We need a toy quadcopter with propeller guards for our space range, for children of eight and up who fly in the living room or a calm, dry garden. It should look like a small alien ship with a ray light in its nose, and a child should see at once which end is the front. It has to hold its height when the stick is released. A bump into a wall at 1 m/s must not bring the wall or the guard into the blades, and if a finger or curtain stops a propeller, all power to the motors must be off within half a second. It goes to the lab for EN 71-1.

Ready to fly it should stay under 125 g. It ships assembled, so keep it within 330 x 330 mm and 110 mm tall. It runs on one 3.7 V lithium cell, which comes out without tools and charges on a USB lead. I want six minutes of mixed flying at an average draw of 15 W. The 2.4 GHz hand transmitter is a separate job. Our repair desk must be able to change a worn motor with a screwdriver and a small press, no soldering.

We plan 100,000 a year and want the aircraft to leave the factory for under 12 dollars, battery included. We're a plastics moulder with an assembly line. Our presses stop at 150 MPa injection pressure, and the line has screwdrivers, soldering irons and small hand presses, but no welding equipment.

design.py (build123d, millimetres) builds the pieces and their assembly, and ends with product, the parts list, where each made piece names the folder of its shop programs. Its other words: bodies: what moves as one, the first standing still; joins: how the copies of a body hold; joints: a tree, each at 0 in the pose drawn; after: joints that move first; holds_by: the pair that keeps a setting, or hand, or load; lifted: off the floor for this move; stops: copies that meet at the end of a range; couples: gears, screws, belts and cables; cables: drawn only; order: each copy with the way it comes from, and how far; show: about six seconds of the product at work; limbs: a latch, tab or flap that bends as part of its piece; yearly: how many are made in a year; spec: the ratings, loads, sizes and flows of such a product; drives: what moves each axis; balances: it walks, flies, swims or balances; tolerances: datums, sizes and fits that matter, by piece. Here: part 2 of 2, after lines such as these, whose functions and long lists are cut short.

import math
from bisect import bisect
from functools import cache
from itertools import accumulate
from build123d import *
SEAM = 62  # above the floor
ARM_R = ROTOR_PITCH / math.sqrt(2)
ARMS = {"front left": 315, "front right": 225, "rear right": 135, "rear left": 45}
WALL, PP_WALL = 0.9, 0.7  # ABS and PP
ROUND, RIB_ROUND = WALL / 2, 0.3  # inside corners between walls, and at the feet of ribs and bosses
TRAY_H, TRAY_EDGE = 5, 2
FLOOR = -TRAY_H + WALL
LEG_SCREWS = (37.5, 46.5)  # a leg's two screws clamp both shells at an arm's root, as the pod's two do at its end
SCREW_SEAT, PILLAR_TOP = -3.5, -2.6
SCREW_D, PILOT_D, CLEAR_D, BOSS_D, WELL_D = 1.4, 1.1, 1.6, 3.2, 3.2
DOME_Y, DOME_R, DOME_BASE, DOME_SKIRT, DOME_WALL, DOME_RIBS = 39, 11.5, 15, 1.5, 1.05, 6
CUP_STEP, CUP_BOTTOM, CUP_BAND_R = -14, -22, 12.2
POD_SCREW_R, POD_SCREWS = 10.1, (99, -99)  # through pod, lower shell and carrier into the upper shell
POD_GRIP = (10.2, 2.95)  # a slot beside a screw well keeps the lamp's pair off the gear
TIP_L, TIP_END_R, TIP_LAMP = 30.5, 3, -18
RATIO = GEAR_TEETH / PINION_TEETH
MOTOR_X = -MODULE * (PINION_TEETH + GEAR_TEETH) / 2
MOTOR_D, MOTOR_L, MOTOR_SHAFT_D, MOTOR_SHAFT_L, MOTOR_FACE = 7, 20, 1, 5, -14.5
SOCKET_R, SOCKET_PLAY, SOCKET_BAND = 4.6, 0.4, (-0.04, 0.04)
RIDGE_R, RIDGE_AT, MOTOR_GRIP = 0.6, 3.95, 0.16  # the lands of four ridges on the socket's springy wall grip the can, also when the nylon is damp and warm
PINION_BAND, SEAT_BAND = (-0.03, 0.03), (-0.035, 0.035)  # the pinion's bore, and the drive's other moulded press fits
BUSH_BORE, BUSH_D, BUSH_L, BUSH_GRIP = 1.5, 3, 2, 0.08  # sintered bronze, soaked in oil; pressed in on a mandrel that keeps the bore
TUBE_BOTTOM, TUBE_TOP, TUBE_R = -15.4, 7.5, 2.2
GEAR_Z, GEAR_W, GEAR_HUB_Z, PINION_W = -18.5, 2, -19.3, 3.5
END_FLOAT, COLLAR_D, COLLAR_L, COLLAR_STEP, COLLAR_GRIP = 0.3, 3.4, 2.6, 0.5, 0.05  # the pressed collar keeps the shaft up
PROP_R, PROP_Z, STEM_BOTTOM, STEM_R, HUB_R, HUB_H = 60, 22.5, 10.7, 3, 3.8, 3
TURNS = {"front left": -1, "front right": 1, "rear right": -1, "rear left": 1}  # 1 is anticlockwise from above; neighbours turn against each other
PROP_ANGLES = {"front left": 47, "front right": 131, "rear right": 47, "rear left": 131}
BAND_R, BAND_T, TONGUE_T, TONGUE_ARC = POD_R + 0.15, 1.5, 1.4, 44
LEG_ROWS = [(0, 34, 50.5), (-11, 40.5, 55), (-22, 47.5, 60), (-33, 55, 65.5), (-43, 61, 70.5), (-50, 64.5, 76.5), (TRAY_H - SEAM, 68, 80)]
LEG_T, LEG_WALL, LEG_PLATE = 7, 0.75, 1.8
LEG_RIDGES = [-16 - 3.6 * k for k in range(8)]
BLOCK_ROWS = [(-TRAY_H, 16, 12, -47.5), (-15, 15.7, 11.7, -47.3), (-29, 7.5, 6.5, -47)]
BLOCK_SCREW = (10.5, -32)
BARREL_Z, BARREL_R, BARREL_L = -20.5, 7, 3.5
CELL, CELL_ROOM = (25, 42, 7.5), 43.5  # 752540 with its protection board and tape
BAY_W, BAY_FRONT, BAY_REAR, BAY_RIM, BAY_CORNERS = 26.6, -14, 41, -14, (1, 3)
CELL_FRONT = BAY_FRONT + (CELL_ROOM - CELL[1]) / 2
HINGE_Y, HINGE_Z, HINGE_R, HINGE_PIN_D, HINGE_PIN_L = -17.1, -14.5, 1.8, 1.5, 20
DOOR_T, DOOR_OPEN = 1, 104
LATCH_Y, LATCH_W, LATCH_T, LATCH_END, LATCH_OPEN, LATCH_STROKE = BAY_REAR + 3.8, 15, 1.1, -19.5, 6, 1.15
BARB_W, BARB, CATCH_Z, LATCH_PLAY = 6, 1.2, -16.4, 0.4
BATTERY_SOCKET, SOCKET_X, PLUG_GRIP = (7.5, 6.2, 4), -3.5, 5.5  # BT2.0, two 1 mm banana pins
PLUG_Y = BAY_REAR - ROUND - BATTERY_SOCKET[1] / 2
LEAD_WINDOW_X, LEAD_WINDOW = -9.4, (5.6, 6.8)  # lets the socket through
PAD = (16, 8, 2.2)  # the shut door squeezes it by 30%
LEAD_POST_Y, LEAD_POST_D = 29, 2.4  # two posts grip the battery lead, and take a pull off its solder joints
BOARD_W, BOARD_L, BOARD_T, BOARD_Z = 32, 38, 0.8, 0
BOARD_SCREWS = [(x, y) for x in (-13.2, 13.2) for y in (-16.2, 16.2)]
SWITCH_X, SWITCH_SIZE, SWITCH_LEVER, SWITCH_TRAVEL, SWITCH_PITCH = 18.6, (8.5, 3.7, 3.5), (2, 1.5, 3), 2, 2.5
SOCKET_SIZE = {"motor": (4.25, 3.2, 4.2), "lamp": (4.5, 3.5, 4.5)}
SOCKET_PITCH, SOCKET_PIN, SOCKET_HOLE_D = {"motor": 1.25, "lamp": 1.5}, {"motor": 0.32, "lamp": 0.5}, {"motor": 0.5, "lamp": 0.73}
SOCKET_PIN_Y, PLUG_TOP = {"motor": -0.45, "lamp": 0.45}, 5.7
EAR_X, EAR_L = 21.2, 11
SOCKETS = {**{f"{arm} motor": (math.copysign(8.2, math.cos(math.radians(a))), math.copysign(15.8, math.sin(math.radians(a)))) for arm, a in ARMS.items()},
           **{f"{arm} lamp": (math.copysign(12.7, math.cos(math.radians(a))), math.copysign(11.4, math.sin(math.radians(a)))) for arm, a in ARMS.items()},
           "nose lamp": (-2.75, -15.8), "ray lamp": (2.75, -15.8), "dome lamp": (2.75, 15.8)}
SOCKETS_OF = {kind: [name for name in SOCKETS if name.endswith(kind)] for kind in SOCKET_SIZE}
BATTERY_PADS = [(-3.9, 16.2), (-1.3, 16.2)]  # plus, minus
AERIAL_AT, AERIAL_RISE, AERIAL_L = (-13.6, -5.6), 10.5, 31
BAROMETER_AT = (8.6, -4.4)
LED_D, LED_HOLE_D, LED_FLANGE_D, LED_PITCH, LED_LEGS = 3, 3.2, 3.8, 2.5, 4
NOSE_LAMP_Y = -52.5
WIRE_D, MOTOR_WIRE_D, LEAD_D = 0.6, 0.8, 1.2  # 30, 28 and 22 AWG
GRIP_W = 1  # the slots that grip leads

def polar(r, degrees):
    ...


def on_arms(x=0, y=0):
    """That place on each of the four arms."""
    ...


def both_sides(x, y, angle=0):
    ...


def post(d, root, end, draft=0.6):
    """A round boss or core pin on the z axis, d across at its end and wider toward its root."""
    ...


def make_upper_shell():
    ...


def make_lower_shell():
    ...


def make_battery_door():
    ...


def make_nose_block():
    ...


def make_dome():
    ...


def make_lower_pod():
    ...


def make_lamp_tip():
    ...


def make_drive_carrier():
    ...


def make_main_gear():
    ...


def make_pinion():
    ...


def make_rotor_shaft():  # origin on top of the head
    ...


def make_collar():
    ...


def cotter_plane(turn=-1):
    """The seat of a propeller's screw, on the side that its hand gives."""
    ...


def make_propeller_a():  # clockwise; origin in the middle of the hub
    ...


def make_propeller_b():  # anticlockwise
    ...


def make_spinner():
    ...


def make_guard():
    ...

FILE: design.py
def leg_section(z, inner, outer, inset):
    """A round-nosed outline; the leg narrows outward, and its flanks lean for the mould."""
    half = lambda r: LEG_T / 2 - 0.03 * (r - LEG_ROWS[0][1]) - 0.012 * z - inset
    back, front = inner - 2 - inset, outer - 1.25 * inset
    knee = front - 1.4 + inset * 0.7
    a, b, c, d = (Vector(r - LEG_SCREWS[0], side * half(r), z) for r, side in ((back, -1), (knee, -1), (knee, 1), (back, 1)))
    return Wire([Edge.make_line(a, b), Edge.make_three_point_arc(b, (front - LEG_SCREWS[0], 0, z), c), Edge.make_line(c, d), Edge.make_line(d, a)])


@cache
def leg_body(inset=0):
    body = Solid.make_loft([leg_section(*row, inset) for row in LEG_ROWS])
    return body.split(Plane.XY.offset(-LEG_PLATE * inset / LEG_WALL), Keep.BOTTOM) if inset else body


def inside_leg(shift=0):
    """All that lies inboard of the leg's inner edge."""
    edge = [(inner - LEG_SCREWS[0] + shift, z) for z, inner, _ in LEG_ROWS]
    with BuildPart() as room:
        with BuildSketch(Plane.XZ):
            with BuildLine():
                Spline(*edge)
                Polyline(edge[-1], (-40, edge[-1][1]), (-40, 0), edge[0])
            make_face()
        extrude(amount=40, both=True)
    return room.part


@cache
def make_leg():  # origin on the inner screw; a channel that opens inward
    with BuildPart() as leg:
        add(leg_body())
        for z in LEG_RIDGES:
            outer = leg_body().split(Plane.XY.offset(z)).bounding_box().max.X + LEG_SCREWS[0]
            add(Solid.make_loft([leg_section(z + up, outer - 2, outer, 0.12) for up in (0, 1.6)], ruled=True))
        add(leg_body(LEG_WALL), mode=Mode.SUBTRACT)
        add(inside_leg(), mode=Mode.SUBTRACT)
        with Locations(*[(r - LEG_SCREWS[0], 0) for r in LEG_SCREWS]):  # spigots that fill the shell's screw wells
            add(post(WELL_D - 0.15, 0, TRAY_H + SCREW_SEAT))
            Hole(CLEAR_D / 2, LEG_PLATE + 0.5)
    return leg.part


def socket_pins(name):
    (x, y), kind = SOCKETS[name], name.split()[-1]
    return [(x + side * SOCKET_PITCH[kind] / 2, y + SOCKET_PIN_Y[kind]) for side in (-1, 1)]


@cache
def make_flight_board():
    with BuildPart() as board:
        with BuildSketch() as outline:
            Rectangle(BOARD_W, BOARD_L)
            with Locations((EAR_X / 2, 0)):
                Rectangle(EAR_X, EAR_L)
            fillet(outline.vertices(), 1.5)
        extrude(amount=BOARD_T)
        sockets = [(SOCKET_HOLE_D[kind], [pin for name in names for pin in socket_pins(name)]) for kind, names in SOCKETS_OF.items()]
        for d, places in ((1.7, BOARD_SCREWS), *sockets, (1, BATTERY_PADS), (0.6, [AERIAL_AT]), (0.9, [(SWITCH_X, k * SWITCH_PITCH) for k in (-1, 0, 1)])):
            with Locations(*places):
                Hole(d / 2)
    return board.part



@cache
def make_motor_can():
    with BuildPart() as can:
        Cylinder(MOTOR_D / 2, MOTOR_L, align=(Align.CENTER, Align.CENTER, Align.MAX))
        fillet(can.edges().group_by(Axis.Z)[-1], 0.4)
        with Locations((0, 0, 0.2)):
            Cylinder(1.25, 0.6)
        with Locations((0, 0, -MOTOR_L)):
            Cylinder(MOTOR_D / 2 - 0.5, 0.8, mode=Mode.SUBTRACT)  # the brush plate lies inside the rim
        with Locations((0, 0, 0.5)):
            Hole(MOTOR_SHAFT_D / 2 + 0.03, MOTOR_L - 1.5)
    return can.part


@cache
def make_motor_shaft():
    with BuildPart() as shaft:
        with Locations((0, 0, MOTOR_SHAFT_L)):
            Cylinder(MOTOR_SHAFT_D / 2, MOTOR_SHAFT_L + MOTOR_L - 3, align=(Align.CENTER, Align.CENTER, Align.MAX))
        chamfer(shaft.edges().group_by(Axis.Z)[-1], 0.1)
    return shaft.part


@cache
def make_bush():
    with BuildPart() as bush:
        Cylinder(BUSH_D / 2, BUSH_L, align=(Align.CENTER, Align.CENTER, Align.MIN))
        Hole(BUSH_BORE / 2)
        chamfer(bush.edges().filter_by(GeomType.CIRCLE), 0.1)
    return bush.part


@cache
def make_screw(length):
    with BuildPart() as screw:
        with BuildSketch(Plane.XZ):
            Polygon((0, -length), (0.15, -length), (SCREW_D / 2, 1.1 - length), (SCREW_D / 2, 0), (1.35, 0), (1.35, 0.65), (0.95, 1.15), (0, 1.15), align=None)
        revolve()
        with Locations((0, 0, 1.15)):
            with PolarLocations(0, 2, angular_range=180):
                Box(1.5, 0.35, 1.4, mode=Mode.SUBTRACT)
    return screw.part


@cache
def make_hinge_pin():
    with BuildPart() as pin:
        Cylinder(HINGE_PIN_D / 2, HINGE_PIN_L, align=(Align.CENTER, Align.CENTER, Align.MIN))
        chamfer(pin.edges().filter_by(GeomType.CIRCLE), 0.15)
    return pin.part


@cache
def make_lamp():
    with BuildPart() as lamp:
        Cylinder(LED_FLANGE_D / 2, 1, align=(Align.CENTER, Align.CENTER, Align.MIN))
        Cylinder(LED_D / 2, 5.2, align=(Align.CENTER, Align.CENTER, Align.MIN))
        fillet(lamp.edges().group_by(Axis.Z)[-1], LED_D / 2 - 0.1)
        with GridLocations(LED_PITCH, 0, 2, 1):
            Box(0.5, 0.5, LED_LEGS, align=(Align.CENTER, Align.CENTER, Align.MAX))
    return lamp.part


@cache
def make_battery():
    width, length, thick = CELL
    with BuildPart() as cell:
        Box(width, length - 4, thick, align=(Align.CENTER, Align.MIN, Align.MIN))
        fillet(cell.edges().filter_by(Axis.Y), 2)
        with Locations((0, length - 4, thick / 2)):  # protection board under tape
            Box(width - 1, 4, thick - 1.5, align=(Align.CENTER, Align.MIN, Align.CENTER))
    return cell.part


@cache
def make_battery_socket():
    length, width, high = BATTERY_SOCKET
    with BuildPart() as socket:
        Box(length, width, high)
        with Locations((length / 2, 0, 0)):
            Box(8, width - 1.2, high - 1.2, mode=Mode.SUBTRACT)
            with Locations((0, 0, 0.6 - high / 2)):
                Box(8, 1.2, 0.6, mode=Mode.SUBTRACT)  # keyway
    return socket.part


@cache
def make_battery_plug():
    _, width, high = BATTERY_SOCKET
    with BuildPart() as plug:
        Box(4, width - 1.18, high - 1.18, align=(Align.MAX, Align.CENTER, Align.CENTER))
        with Locations((0, 0, 0.6 - high / 2)):
            Box(4, 1.1, 0.5, align=(Align.MAX, Align.CENTER, Align.CENTER))
        Box(PLUG_GRIP, width - 0.8, high - 0.8, align=(Align.MIN, Align.CENTER, Align.CENTER))
        with Locations(*[(PLUG_GRIP - back, 0) for back in (0.4, 2, 3.6)]):  # ribs for finger and thumb
            Box(0.8, width, high)
    return plug.part


@cache
def make_lead_socket(kind):
    width, depth, high = SOCKET_SIZE[kind]
    with BuildPart() as socket:
        Box(width, depth, high, align=(Align.CENTER, Align.CENTER, Align.MIN))
        with Locations((0, 0, high)):
            Box(width - 0.8, depth - 0.8, 6, mode=Mode.SUBTRACT)
            with Locations((0, depth / 2, 0)):
                Box(1.2, 1, 6, mode=Mode.SUBTRACT)  # keyway
        with Locations((0, SOCKET_PIN_Y[kind])):
            with GridLocations(SOCKET_PITCH[kind], 0, 2, 1):
                Box(SOCKET_PIN[kind], SOCKET_PIN[kind], 2.3, align=(Align.CENTER, Align.CENTER, Align.MAX))
    return socket.part


@cache
def make_lead_plug(kind):
    width, depth, high = SOCKET_SIZE[kind]
    with BuildPart() as plug:
        Box(width - 0.78, depth - 0.78, 3, align=(Align.CENTER, Align.CENTER, Align.MAX))
        with Locations((0, depth / 2 - 0.4)):
            Box(1.1, 0.7, 3, align=(Align.CENTER, Align.CENTER, Align.MAX))
        Box(width, depth, PLUG_TOP - high, align=(Align.CENTER, Align.CENTER, Align.MIN))
    return plug.part


@cache
def make_switch_body():
    length, width, high = SWITCH_SIZE
    with BuildPart() as body:
        Box(length - 0.4, width - 0.4, high, align=(Align.CENTER, Align.CENTER, Align.MIN))
        with Locations((0, 0, high)):
            Box(length, width, high - 0.8, align=(Align.CENTER, Align.CENTER, Align.MAX))
            Box(SWITCH_LEVER[0] + SWITCH_TRAVEL + 0.2, SWITCH_LEVER[1] + 0.2, 2, mode=Mode.SUBTRACT)
        with GridLocations(SWITCH_PITCH, 0, 3, 1):
            Box(0.6, 0.4, 3.2, align=(Align.CENTER, Align.CENTER, Align.MAX))
    return body.part


@cache
def make_switch_lever():
    with BuildPart() as lever:
        with Locations((-SWITCH_TRAVEL / 2, 0, SWITCH_SIZE[2] - 0.95)):
            Box(*SWITCH_LEVER[:2], SWITCH_LEVER[2] + 0.95, align=(Align.CENTER, Align.CENTER, Align.MIN))
    return lever.part


@cache
def make_aerial():  # a quarter wave at 2.4 GHz
    with BuildPart() as aerial:
        with BuildLine(Plane.XZ):
            FilletPolyline((0, 0), (0, AERIAL_RISE), (AERIAL_L - AERIAL_RISE + 1.3, AERIAL_RISE), radius=3)
        with BuildSketch():
            Circle(0.45)
        sweep()
        Cylinder(0.25, BOARD_T + 0.8, align=(Align.CENTER, Align.CENTER, Align.MAX))
    return aerial.part


@cache
def make_battery_pad():
    with BuildPart() as pad:
        Box(*PAD, align=(Align.CENTER, Align.CENTER, Align.MIN))
    return pad.part


@cache
def make_barometer_foam():
    with BuildPart() as foam:
        Box(5, 5, 3, align=(Align.CENTER, Align.CENTER, Align.MIN))
        Box(3.4, 3.4, 3, mode=Mode.SUBTRACT)
    return foam.part


# Places
FRAME = Pos(0, 0, SEAM)
FLIP = Rot(180, 0, 0)
FORWARD = Rot(90, 0, 0)
PODS = [FRAME * place for place in on_arms(ARM_R)]
ROTORS = [FRAME * Pos(*polar(ARM_R, angle)) * Rot(0, 0, PROP_ANGLES[arm]) for arm, angle in ARMS.items()]
BOARD_TOP = BOARD_Z + BOARD_T
BUSH_Z = (TUBE_BOTTOM, TUBE_TOP - BUSH_L)
COLLAR_Z = TUBE_TOP + END_FLOAT
TIP_LAMP_Z = CUP_BOTTOM + TIP_LAMP + 1
DOME_LAMP_Z = DOME_BASE + DOME_SKIRT - WALL - 1
RAY_LAMP_Y = BLOCK_ROWS[1][3] + PP_WALL + 1.17
CELL_Z = -TRAY_H - CELL[2]
PLUG_Z = -TRAY_H - BATTERY_SOCKET[2] / 2
SWITCH = FRAME * Pos(SWITCH_X, 0, BOARD_Z) * Rot(0, 0, 90) * FLIP

if __name__ == "__main__":
    assembly = Compound(children=[
        FRAME * make_lower_shell(),  # Lower shell-1
        FRAME * make_upper_shell(),  # Upper shell-1
        FRAME * make_battery_door(),  # Battery door-1
        FRAME * make_nose_block(),  # Nose block-1
        FRAME * Pos(0, DOME_Y, DOME_BASE) * make_dome(),  # Dome-1
        *[pod * make_lower_pod() for pod in PODS],  # Lower pod
        *[pod * make_guard() for pod in PODS],  # Guard
        *[pod * Pos(0, 0, CUP_BOTTOM) * make_lamp_tip() for pod in PODS[:2]],  # Front lamp tip
        *[pod * Pos(0, 0, CUP_BOTTOM) * make_lamp_tip() for pod in PODS[2:]],  # Rear lamp tip
        *[FRAME * place * Pos(0, 0, -TRAY_H) * make_leg() for place in on_arms(LEG_SCREWS[0])],  # Leg
        *[pod * make_drive_carrier() for pod in PODS],  # Drive carrier
        *[pod * Pos(MOTOR_X, 0, MOTOR_FACE) * FLIP * make_motor_can() for pod in PODS],  # Motor can
        *[pod * Pos(MOTOR_X, 0, MOTOR_FACE) * FLIP * make_motor_shaft() for pod in PODS],  # Motor shaft
        *[pod * Pos(MOTOR_X, 0, MOTOR_FACE - MOTOR_SHAFT_L) * make_pinion() for pod in PODS],  # Pinion
        *[pod * Pos(0, 0, GEAR_Z) * make_main_gear() for pod in PODS],  # Main gear
        *[pod * Pos(0, 0, z) * make_bush() for z in BUSH_Z for pod in PODS],  # Bush
        *[rotor * Pos(0, 0, GEAR_HUB_Z) * Rot(0, 0, 90 * turn) * make_rotor_shaft() for rotor, turn in zip(ROTORS, TURNS.values())],  # Rotor shaft
        *[rotor * Pos(0, 0, COLLAR_Z) * make_collar() for rotor in ROTORS],  # Collar
        ROTORS[0] * Pos(0, 0, PROP_Z) * make_propeller_a(),  # Front propeller A-1
        ROTORS[1] * Pos(0, 0, PROP_Z) * make_propeller_b(),  # Front propeller B-1
        ROTORS[2] * Pos(0, 0, PROP_Z) * make_propeller_a(),  # Rear propeller A-1
        ROTORS[3] * Pos(0, 0, PROP_Z) * make_propeller_b(),  # Rear propeller B-1
        *[rotor * Pos(0, 0, PROP_Z + HUB_H) * make_spinner() for rotor in ROTORS],  # Spinner
        *[rotor * Pos(0, 0, PROP_Z) * cotter_plane(turn).location * make_screw(4) for rotor, turn in zip(ROTORS, TURNS.values())],  # Propeller screw
        *[FRAME * place * Pos(0, 0, -TRAY_H - LEG_PLATE) * FLIP * make_screw(8) for r in LEG_SCREWS for place in on_arms(r)],  # Leg screw
        *[pod * Pos(*polar(POD_SCREW_R, a), -TRAY_H - PP_WALL) * FLIP * make_screw(8) for a in POD_SCREWS for pod in PODS],  # Pod screw
        *[pod * Pos(POD_SCREW_R, 0, -TRAY_H - PP_WALL - TONGUE_T) * FLIP * make_screw(8) for pod in PODS],  # Guard screw
        *[FRAME * place * Pos(0, 0, FLOOR) * make_screw(4) for place in both_sides(*BLOCK_SCREW)],  # Nose screw
        *[FRAME * Pos(x, y, BOARD_TOP) * make_screw(4) for x, y in BOARD_SCREWS],  # Board screw
        FRAME * Pos(-HINGE_PIN_L / 2, HINGE_Y, HINGE_Z) * Rot(0, 90, 0) * make_hinge_pin(),  # Hinge pin-1
        FRAME * Pos(0, 0, BOARD_Z) * make_flight_board(),  # Flight board-1
        *[FRAME * Pos(*SOCKETS[name], BOARD_TOP) * make_lead_socket("motor") for name in SOCKETS_OF["motor"]],  # Motor lead socket
        *[FRAME * Pos(*SOCKETS[name], BOARD_TOP + SOCKET_SIZE["motor"][2]) * make_lead_plug("motor") for name in SOCKETS_OF["motor"]],  # Motor lead plug
        *[FRAME * Pos(*SOCKETS[name], BOARD_TOP) * make_lead_socket("lamp") for name in SOCKETS_OF["lamp"]],  # Lamp lead socket
        *[FRAME * Pos(*SOCKETS[name], BOARD_TOP + SOCKET_SIZE["lamp"][2]) * make_lead_plug("lamp") for name in SOCKETS_OF["lamp"]],  # Lamp lead plug
        SWITCH * make_switch_body(),  # Power switch body-1
        SWITCH * make_switch_lever(),  # Power switch lever-1
        FRAME * Pos(*AERIAL_AT, BOARD_TOP) * make_aerial(),  # Aerial-1
        FRAME * Pos(*BAROMETER_AT, BOARD_TOP) * make_barometer_foam(),  # Barometer foam-1
        *[pod * Pos(0, 0, TIP_LAMP_Z) * Rot(0, 0, 90) * FLIP * make_lamp() for pod in PODS[:2]],  # Blue lamp
        FRAME * Pos(0, NOSE_LAMP_Y, 0) * FORWARD * make_lamp(),  # Blue lamp-3
        *[pod * Pos(0, 0, TIP_LAMP_Z) * Rot(0, 0, 90) * FLIP * make_lamp() for pod in PODS[2:]],  # Orange lamp
        FRAME * Pos(0, DOME_Y, DOME_LAMP_Z) * make_lamp(),  # Orange lamp-3
        FRAME * Pos(0, RAY_LAMP_Y, BARREL_Z) * FORWARD * make_lamp(),  # Red lamp-1
        FRAME * Pos(0, CELL_FRONT, CELL_Z) * make_battery(),  # Battery-1
        FRAME * Pos(0, CELL_FRONT + CELL[1] / 2, BAY_RIM) * make_battery_pad(),  # Battery pad-1
        FRAME * Pos(SOCKET_X, PLUG_Y, PLUG_Z) * make_battery_socket(),  # Battery socket-1
        FRAME * Pos(SOCKET_X + BATTERY_SOCKET[0] / 2, PLUG_Y, PLUG_Z) * make_battery_plug(),  # Battery plug-1
    ])


UP, DOWN, FORE, AFT, LEFT, RIGHT = (0, 0, 1), (0, 0, -1), (0, -1, 0), (0, 1, 0), (1, 0, 0), (-1, 0, 0)


def cable(colour, d, points):
    """A wire on the airframe through points (x, y, height over the seam), some with the way it runs there."""
    return {"d": d, "finish": f"{colour} plastic", "through": [["frame", [round(x, 2), round(y, 2), round(z + SEAM, 2)], *way] for x, y, z, *way in points]}


def arm_leads(arm):
    """The motor's pair and the lamp's pair, from their plugs past the arm's bosses into the pod."""
    sx, sy = (math.copysign(1, v) for v in polar(1, ARMS[arm]))
    at = lambda r, aside, z, *way: (sx * (r - aside) / math.sqrt(2), sy * (r + aside) / math.sqrt(2), z, *way)
    pod = lambda x, aside, z, *way: at(ARM_R + x, aside, z, *way)
    grip = lambda run, side, z, *way: pod(*Vector(POD_GRIP[0] - run, POD_GRIP[1] + side * GRIP_W / 4, z).rotate(Axis.Z, POD_SCREWS[0]), *way)
    out, inward, top = at(1, 0, 0), at(*polar(-1, POD_SCREWS[0]), 0), BOARD_TOP + PLUG_TOP
    leads = []
    for side, colour in zip((sx, -sx), ("red", "blue") if TURNS[arm] < 0 else ("white", "black")):
        x, y = SOCKETS[f"{arm} motor"]
        x, lane = x - sx * side * SOCKET_PITCH["motor"] / 2, 3.5 + 0.4 * side
        leads.append(cable(colour, MOTOR_WIRE_D, [
            (x, y, top, UP), (x + sx * 0.8, y + sy * 2.6, top + 2.6), (x + sx * 3.4, y + sy * 5.6, 3.6), at(30, lane, -1.7, out), at(50, lane, -1.7, out), at(76, lane, -1.7, out),
            pod(-16, 0.9 * side + 0.5, -1.7, out), pod(-13.3, 0.9 * side + 0.4, 1, UP), pod(-13.3, 1.2 * side, 4.6, UP), pod(-11, 1.3 * side, 6.9, out), pod(-8.75, 1.4 * side, 5.1, DOWN)]))
    for side, colour in zip((sx, -sx), ("red", "black")):
        x, y = SOCKETS[f"{arm} lamp"]
        x, lane = x - sx * side * SOCKET_PITCH["lamp"] / 2, 3.5 + 0.4 * side
        leads.append(cable(colour, WIRE_D, [
            (x, y, top, UP), (x, y + sy * 3.4, top + 3, (0, sy, 0)), (x + sx * 0.6, y + sy * 8.6, 4.8), at(32, lane, -0.9, out), at(50, lane, -0.9, out), at(76, lane, -0.9, out),
            pod(-12, lane + 1.2, -0.9, out), pod(-7, lane + 1.6, -0.9, out), pod(-3.7, lane + 2.1, -4.2, DOWN),
            grip(0, side, -15, DOWN), grip(0, side, -18.5, DOWN), grip(2, side, -20.5, inward), grip(3.6, side, -20.5, inward), grip(6.6, side, -24), pod(0, -side * LED_PITCH / 2, TIP_LAMP_Z + LED_LEGS, DOWN)]))
    return leads


def fuselage_leads():
    top, leads = BOARD_TOP + PLUG_TOP, []
    for side, colour in zip((-1, 1), ("red", "black")):
        leg = side * LED_PITCH / 2
        (nx, ny), (rx, ry), (dx, dy) = ((SOCKETS[name][0] + side * SOCKET_PITCH["lamp"] / 2, SOCKETS[name][1]) for name in ("nose lamp", "ray lamp", "dome lamp"))
        leads += [
            cable(colour, WIRE_D, [(nx, ny, top, UP), (nx, ny - 3, top + 3, FORE), (nx, -32, 5), (leg, NOSE_LAMP_Y + LED_LEGS, 0, FORE)]),
            cable(colour, WIRE_D, [(rx, ry, top, UP), (rx, ry - 3, top + 3, FORE), (rx, -31, 6), (leg + 0.6, -38.6, FLOOR, DOWN), (leg, -38, BARREL_Z + 3, DOWN),
                                   (leg, RAY_LAMP_Y + LED_LEGS, BARREL_Z, FORE)]),
            # The dome's pair is 95 mm long and lies in a loop under the canopy: it is plugged in with the upper shell held 70 mm up
            cable(colour, WIRE_D, [(dx, dy, top, UP), (dx + 1.5, dy + 4, 10 - 0.4 * side, (1, 2, 0)), (8, 23.5, 10 - 0.4 * side, LEFT), (11.5, 16, 10.5 - 0.4 * side, FORE),
                                   (10, 6, 11.5 - 0.4 * side), (0, 0, 12.5 - 0.4 * side, RIGHT), (-10.5, 9, 11.5 - 0.4 * side, AFT), (-8.5 + 0.4 * side, 24, 9 - 0.4 * side),
                                   (leg - 1, DOME_Y - 4.5, DOME_LAMP_Z - LED_LEGS - 4, (1, 2, 0)), (leg, DOME_Y, DOME_LAMP_Z - LED_LEGS, UP)])]
        px, py = BATTERY_PADS[side > 0]
        pole, slot, plug_end = PLUG_Y + side, -(LEAD_POST_D + GRIP_W) / 2, SOCKET_X + BATTERY_SOCKET[0] / 2 + PLUG_GRIP
        low, fold = BAY_RIM + 1.7 - 0.5 * side, CELL_FRONT + CELL[1] + 3 + 0.6 * side
        leads += [
            # The loop in the tail lets the socket be drawn out of the bay, and the battery's own 30 mm leads lie folded behind it
            cable(colour, LEAD_D, [(px, py, BOARD_TOP, UP), (px, py + 3.6, 4.6, AFT), (slot, LEAD_POST_Y, -2 + 0.65 * side, AFT), (6 + 0.7 * side, 42, 0.6, AFT),
                                   (-1, 48.5 + 0.7 * side, 3, RIGHT), (-8.5 - 0.6 * side, pole + 5.5, 3), (LEAD_WINDOW_X - 1.5, pole, -3.2, DOWN),
                                   (SOCKET_X - BATTERY_SOCKET[0] / 2, pole, PLUG_Z, LEFT)]),
            cable(colour, LEAD_D, [(plug_end, pole, PLUG_Z, LEFT), (plug_end + 1.5, pole, PLUG_Z, LEFT), (plug_end + 5.5, (pole + fold) / 2, (PLUG_Z + low) / 2), (plug_end + 1.5, fold, low, RIGHT),
                                   (-3, fold, low, RIGHT), (-8.5 - 1.2 * side, CELL_FRONT + CELL[1], CELL_Z + CELL[2] / 2 - 1, (-1, -1, 0.4))])]
    return leads


def each(name, first=1, count=4):
    return [f"{name}-{k}" for k in range(first, first + count)]


def put(copies, way=None, travel=None):
    return {"put": copies if isinstance(copies, list) else [copies], **({"from": way, "travel": travel} if way else {})}


def made(folder, material, finish):
    return {"folder": folder, "material": material, "finish": finish}


def bought(name, material, finish, grams):
    return {"bought": name, "material": material, "finish": finish, "grams": grams}


def pod_steps(k):
    """With the lower shell on its back, guard and pod lie on their pegs until their screw is in."""
    return [
        put(f"Guard-{k}", DOWN, 40),
        {"group": f"pod {k}", "steps": [put(TIPS[k - 1]), put(TIP_LAMPS[k - 1], UP, 25), put(f"Lower pod-{k}", UP, 10)]},
        put(f"@pod {k}", DOWN, 25), put(f"Guard screw-{k}", DOWN, 50)]


def drive_steps(k):
    """One drive, built aside; it drops into the upright shell, and stays there until the upper shell clamps it."""
    return [
        {"group": f"motor {k}", "steps": [put([f"Motor can-{k}", f"Motor shaft-{k}"]), put(f"Pinion-{k}", DOWN, 8)]},
        {"group": f"shaft {k}", "steps": [put(f"Rotor shaft-{k}"), put(f"Main gear-{k}", UP, 42)]},
        {"group": f"drive {k}", "steps": [put(f"Drive carrier-{k}"), put(f"Bush-{k}", DOWN, 6), put(f"Bush-{k + 4}", UP, 6), put(f"@shaft {k}", DOWN, 38),
                                          put(f"Collar-{k}", UP, 15), put(f"@motor {k}", UP, 40)]},
        put(f"@drive {k}", UP, 25)]


RED, WHITE, BLACK = "#d42a1e plastic", "white plastic", "black plastic"
MOTOR = "coreless motor 7 x 20, shaft 1, 3.7 V, 55000 rpm"
SLIDE_SWITCH = "slide switch SPDT, 8.5 x 3.7, 2 mm travel, lever 3"
PROPELLERS = ["Front propeller A-1", "Front propeller B-1", "Rear propeller A-1", "Rear propeller B-1"]
TIPS = each("Front lamp tip", 1, 2) + each("Rear lamp tip", 1, 2)
TIP_LAMPS = each("Blue lamp", 1, 2) + each("Orange lamp", 1, 2)
LEAD_SOCKETS, LEAD_PLUGS = ([copy for kind, names in SOCKETS_OF.items() for copy in each(f"{kind.title()} lead {half}", 1, len(names))] for half in ("socket", "plug"))
CORNERS = list(enumerate(ARMS, 1))
LATCH_ROOT = -TRAY_H - ROUND
spin = lambda degrees, yaw=0: {f"{arm} rotor": way * degrees + yaw for arm, way in TURNS.items()}

product = {
    "name": "Universe Ray toy quadcopter with propeller guards",
    "yearly": 100000,
    "pieces": {
        "Lower shell": made("lower_shell", "ABS", RED),
        "Upper shell": made("upper_shell", "ABS", WHITE),
        "Battery door": made("battery_door", "ABS", RED),
        "Nose block": made("nose_block", "PP", BLACK),
        "Dome": made("dome", "PC", "#ff9a45 clear plastic"),
        "Lower pod": made("lower_pod", "PP", RED),
        "Guard": made("guard", "PP", BLACK),
        "Front lamp tip": made("lamp_tip", "PP", "#3fb0f0 clear plastic"),
        "Rear lamp tip": made("lamp_tip", "PP", "#ff7a45 clear plastic"),
        "Leg": made("leg", "PP", BLACK),
        "Drive carrier": made("drive_carrier", "PA6", BLACK),
        "Pinion": made("pinion", "PA6", WHITE),
        "Main gear": made("main_gear", "acetal (POM)", WHITE),
        "Rotor shaft": made("rotor_shaft", "stainless steel 420", "stainless steel"),
        "Collar": made("collar", "acetal (POM)", WHITE),
        "Front propeller A": made("propeller_a", "PP", "#f0583a plastic"),
        "Front propeller B": made("propeller_b", "PP", "#f0583a plastic"),
        "Rear propeller A": made("propeller_a", "PP", WHITE),
        "Rear propeller B": made("propeller_b", "PP", WHITE),
        "Spinner": made("spinner", "PP", WHITE),
        "Flight board": made("flight_board", "FR4", "green"),
        "Motor can": bought(MOTOR, "steel, nickel plated", "nickel", 3.31),
        "Motor shaft": bought(MOTOR, "stainless steel", "steel", 0.18),
        "Bush": bought("sintered bronze bush 1.5 x 3 x 2", "sintered bronze SINT-A50, oil-soaked", "bronze, brass-coloured", 0.07),
        "Propeller screw": {"bought": "TAPPING 1.4x4"},
        "Leg screw": {"bought": "TAPPING 1.4x8"},
        "Pod screw": {"bought": "TAPPING 1.4x8"},
        "Guard screw": {"bought": "TAPPING 1.4x8"},
        "Nose screw": {"bought": "TAPPING 1.4x4"},
        "Board screw": {"bought": "TAPPING 1.4x4"},
        "Hinge pin": {"bought": "ISO2338 1.5x20"},
        "Motor lead socket": bought("board socket PicoBlade 53047-0210, 2 pins at 1.25 mm, 2 A", "PA66, tinned brass", "#efe8d6 plastic", 0.05),
        "Motor lead plug": bought("crimp plug PicoBlade 51021-0200, 2 pins at 1.25 mm, 2 A", "PA66, tinned bronze", WHITE, 0.03),
        "Lamp lead socket": bought("board socket JST ZH B2B-ZR, 2 pins at 1.5 mm, 1 A", "PA66, tinned brass", "#efe8d6 plastic", 0.06),
        "Lamp lead plug": bought("crimp plug JST ZH ZHR-2, 2 pins at 1.5 mm, 1 A", "PA66, tinned bronze", WHITE, 0.04),
        "Power switch body": bought(SLIDE_SWITCH, "zinc steel", "zinc steel", 0.24),
        "Power switch lever": bought(SLIDE_SWITCH, "pom", BLACK, 0.04),
        "Aerial": bought("wire aerial 2.4 GHz, 31 mm", "copper wire in pvc", BLACK, 0.05),
        "Barometer foam": bought("self-adhesive open-cell foam cap 5 x 5 x 3", "foam", "black foam", 0.01),
        "Blue lamp": {"bought": "LED 3", "finish": "#3fb0f0 clear plastic"},
        "Orange lamp": {"bought": "LED 3", "finish": "#ff9a45 clear plastic"},
        "Red lamp": {"bought": "LED 3", "finish": "#e02020 clear plastic"},
        "Battery": bought("lithium polymer pouch battery 752540, 3.7 V, 0.5 Ah, 25 C, 7.5 x 25 x 42 with protection board", "cell in aluminium foil", "aluminium", 14),
        "Battery pad": bought("self-adhesive foam pad 16 x 8 x 2.2", "foam", "black foam", 0.02),
        "Battery socket": bought("wire socket BT2.0 with 2 banana pins, 9 A, 15 A in bursts", "PA66, gilded brass", WHITE, 0.28),
        "Battery plug": bought("wire plug BT2.0, 2 poles, 9 A, 15 A in bursts", "PA66, gilded brass", WHITE, 0.26),
    },
    "bodies": {
        "frame": ["Lower shell-1"],
        **{f"{arm} rotor": [f"Rotor shaft-{k}", f"Main gear-{k}", f"Collar-{k}", PROPELLERS[k - 1], f"Spinner-{k}", f"Propeller screw-{k}"] for k, arm in CORNERS},
        **{f"{arm} motor": [f"Motor shaft-{k}", f"Pinion-{k}"] for k, arm in CORNERS},
        "door": ["Battery door-1", "Battery pad-1"],
        "switch": ["Power switch lever-1"],
    },
    "joins": [
        *[join for k, _ in CORNERS for join in (
            [f"Motor can-{k}", f"Drive carrier-{k}", "press"], [f"Pinion-{k}", f"Motor shaft-{k}", "press"], [f"Main gear-{k}", f"Rotor shaft-{k}", "press"],
            [f"Bush-{k}", f"Drive carrier-{k}", "press"], [f"Bush-{k + 4}", f"Drive carrier-{k}", "press"],
            [f"Collar-{k}", f"Rotor shaft-{k}", "press"], [f"Spinner-{k}", PROPELLERS[k - 1], "press"],
            [TIPS[k - 1], f"Lower pod-{k}", "snap"], [TIP_LAMPS[k - 1], TIPS[k - 1], "press"])],
        *[[socket, "Flight board-1", "solder"] for socket in LEAD_SOCKETS],
        *[[plug, socket, "press"] for plug, socket in zip(LEAD_PLUGS, LEAD_SOCKETS)],
        ["Power switch body-1", "Flight board-1", "solder"], ["Aerial-1", "Flight board-1", "solder"], ["Barometer foam-1", "Flight board-1", "glue"],
        ["Dome-1", "Upper shell-1", "glue"], ["Orange lamp-3", "Upper shell-1", "glue"], ["Blue lamp-3", "Lower shell-1", "glue"], ["Red lamp-1", "Nose block-1", "press"],
        ["Battery pad-1", "Battery door-1", "glue"],
        ["Battery plug-1", "Battery socket-1", "press"],
    ],
    "joints": [
        *[{"name": f"{arm} rotor", "type": "hinge", "on": "frame", "moves": f"{arm} rotor", "at": [*polar(ARM_R, angle), SEAM], "axis": UP} for arm, angle in ARMS.items()],
        *[{"name": f"{arm} motor", "type": "hinge", "on": "frame", "moves": f"{arm} motor", "at": [*polar(ARM_R + MOTOR_X, angle), SEAM + MOTOR_FACE], "axis": UP}
          for arm, angle in ARMS.items()],
        {"name": "door", "type": "hinge", "on": "frame", "moves": "door", "at": [0, HINGE_Y, SEAM + HINGE_Z], "axis": RIGHT, "range": [0, DOOR_OPEN],
         "after": {"latch": LATCH_OPEN}, "holds_by": ["Battery door-1", "Lower shell-1"], "lifted": True},
        {"name": "power switch", "type": "slide", "on": "frame", "moves": "switch", "at": [SWITCH_X, 0, SEAM + FLOOR], "axis": AFT, "range": [0, SWITCH_TRAVEL]},
    ],
    "stops": [{"joint": "door", "at": DOOR_OPEN, "between": ["Battery door-1", "Nose block-1"]}],
    "limbs": [{"name": "latch", "of": "Lower shell-1", "box": [[-LATCH_W, LATCH_Y - BARB - 0.3, LATCH_END - 1], [LATCH_W, LATCH_Y + LATCH_T + 0.6, LATCH_ROOT]],
               "at": [0, LATCH_Y + LATCH_T / 2, SEAM + LATCH_ROOT], "axis": LEFT, "range": [0, LATCH_OPEN]}],
    "couples": [{"follows": f"{arm} motor", "drive": f"{arm} rotor", "ratio": -RATIO, "between": [f"Pinion-{k}", f"Main gear-{k}"]} for k, arm in CORNERS],

    # Motor: 0.63 mN m an ampere, 0.11 A idle, about 0.73 ohm; through 5 to 1 and the bushes at 90%. Hover: 0.9 A, 5,500 rpm.
    # Full power, with 3.6 V at the battery's terminals: its rated 1.4 A, 7,000 rpm, 45 g a rotor. Speeding up: held to 2 A.
    "drives": [{"joint": f"{arm} rotor", "by": [f"Motor can-{k}", f"Motor shaft-{k}"], "rated": 0.0037, "peak": 0.0054, "speed": 42000, "brake": False} for k, arm in CORNERS],
    "balances": True,
    "tolerances": {
        "Pinion": {"features": [{"at": [0, 0, PINION_W / 2], "size": PINION_BAND}]},
        "Main gear": {"features": [{"at": [0, 0, GEAR_W / 2], "size": SEAT_BAND}]},
        "Collar": {"features": [{"at": [0, 0, COLLAR_L / 2], "size": SEAT_BAND}]},
        "Drive carrier": {"features": [{"at": [0, 0, z + BUSH_L / 2], "size": SEAT_BAND} for z in BUSH_Z]
                          + [{"at": [MOTOR_X, 0, MOTOR_FACE + MOTOR_L / 4], "d": MOTOR_D - MOTOR_GRIP, "size": SOCKET_BAND}]},
    },
    # Rails: VBAT, 3.7 V from the battery (12.5 A at most), by the 9 A plug and two 22 AWG leads to J1 and the 8 A fuse F1;
    #        3 A in hover, 5.7 A at full power (6.2 A on a fresh battery), 8.1 A at most for the 0.2 s in which all four rotors speed up.
    #        +3V0, 3.0 V from VBAT through the power switch and U5, 30 mA: controller U1, inertial sensor U2, barometer U3, radio U4 and amplifiers U6 to U9, all on the board.
    # Motors: front left Q1 and J2, front right Q2 and J3, rear right Q3 and J4, rear left Q4 and J5; a 28 AWG pair along each arm.
    #         Each has a shunt, R24 to R27, which U1 reads through an amplifier, U6 to U9: it shortens the pulses at 2 A, the rating of the motor's plug.
    # Lamps: all switched by Q5, 10 mA each; pods on J6 to J9 by a 30 AWG pair along each arm, nose on J10, ray on J11, dome on J12.
    # Stop: with the switch off, pull-downs hold Q1 to Q5 off; the controller stops the motors when the link is lost or the battery is flat,
    #       and when a rotor is blocked: its current stays at what the bare winding draws for 0.3 s, which puts 1.2 J into the motor.
    #       The battery plug is the hard disconnect. No brakes or encoders.
    # The hand transmitter and the battery's USB charging lead are units in cases of their own, and are left out
    "cables": [*[lead for arm in ARMS for lead in arm_leads(arm)], *fuselage_leads()],
    "order": [
        put("Lower shell-1"),
        *[step for k, _ in CORNERS for step in pod_steps(k)],
        {"group": "board", "steps": [put("Flight board-1"), put(LEAD_SOCKETS, UP, 6), put(["Power switch body-1", "Power switch lever-1"], DOWN, 6),
                                     put("Aerial-1", UP, 10), put("Barometer foam-1", UP, 8)]},
        put("@board", UP, 15), put(each("Board screw"), UP, 15), put("Blue lamp-3", UP, 8),
        # The socket hangs on the board's lead, and is passed down through the floor; the plug comes on the battery
        {"group": "battery lead", "steps": [put("Battery socket-1"), put("Battery plug-1", LEFT, 6)]},
        put("@battery lead", DOWN, 15), put("Battery-1", DOWN, 15),
        {"group": "door", "steps": [put("Battery door-1"), put("Battery pad-1", UP, 8)]},
        put("@door", DOWN, 20), put("Hinge pin-1", LEFT, 30),
        {"group": "nose", "steps": [put("Nose block-1"), {"put": ["Red lamp-1"], "path": [[0, 6, 0], [0, 0, 25]]}]},
        put("@nose", DOWN, 15), put(each("Nose screw", 1, 2), UP, 12),
        *[step for k, _ in CORNERS for step in drive_steps(k)],
        {"group": "top", "steps": [put("Upper shell-1"), put("Orange lamp-3", DOWN, 25), put("Dome-1", UP, 10)]},
        put(LEAD_PLUGS, UP, 12),
        put("@top", UP, 30), put(each("Pod screw", 1, 8), DOWN, 50),
        put(each("Leg"), DOWN, 12), put(each("Leg screw", 1, 8), DOWN, 60),
        put(PROPELLERS, UP, 15),
        *[put(f"Propeller screw-{k}", (*polar(1, PROP_ANGLES[arm] + 90), 0), 6) for k, arm in CORNERS],
        put(each("Spinner"), UP, 6),
    ],
    "show": [{"light": True, "seconds": 0.6}, {"move": spin(280), "seconds": 1.4}, {"move": spin(2400), "seconds": 2, "steady": True},
             {"move": spin(4680, 360), "seconds": 2, "steady": True}],
    "spec": {"grams": 95, "size": [307, 307, 96], "volts": 3.7, "watts": 15, "run_hours": 0.1, "use": "toy"},
}
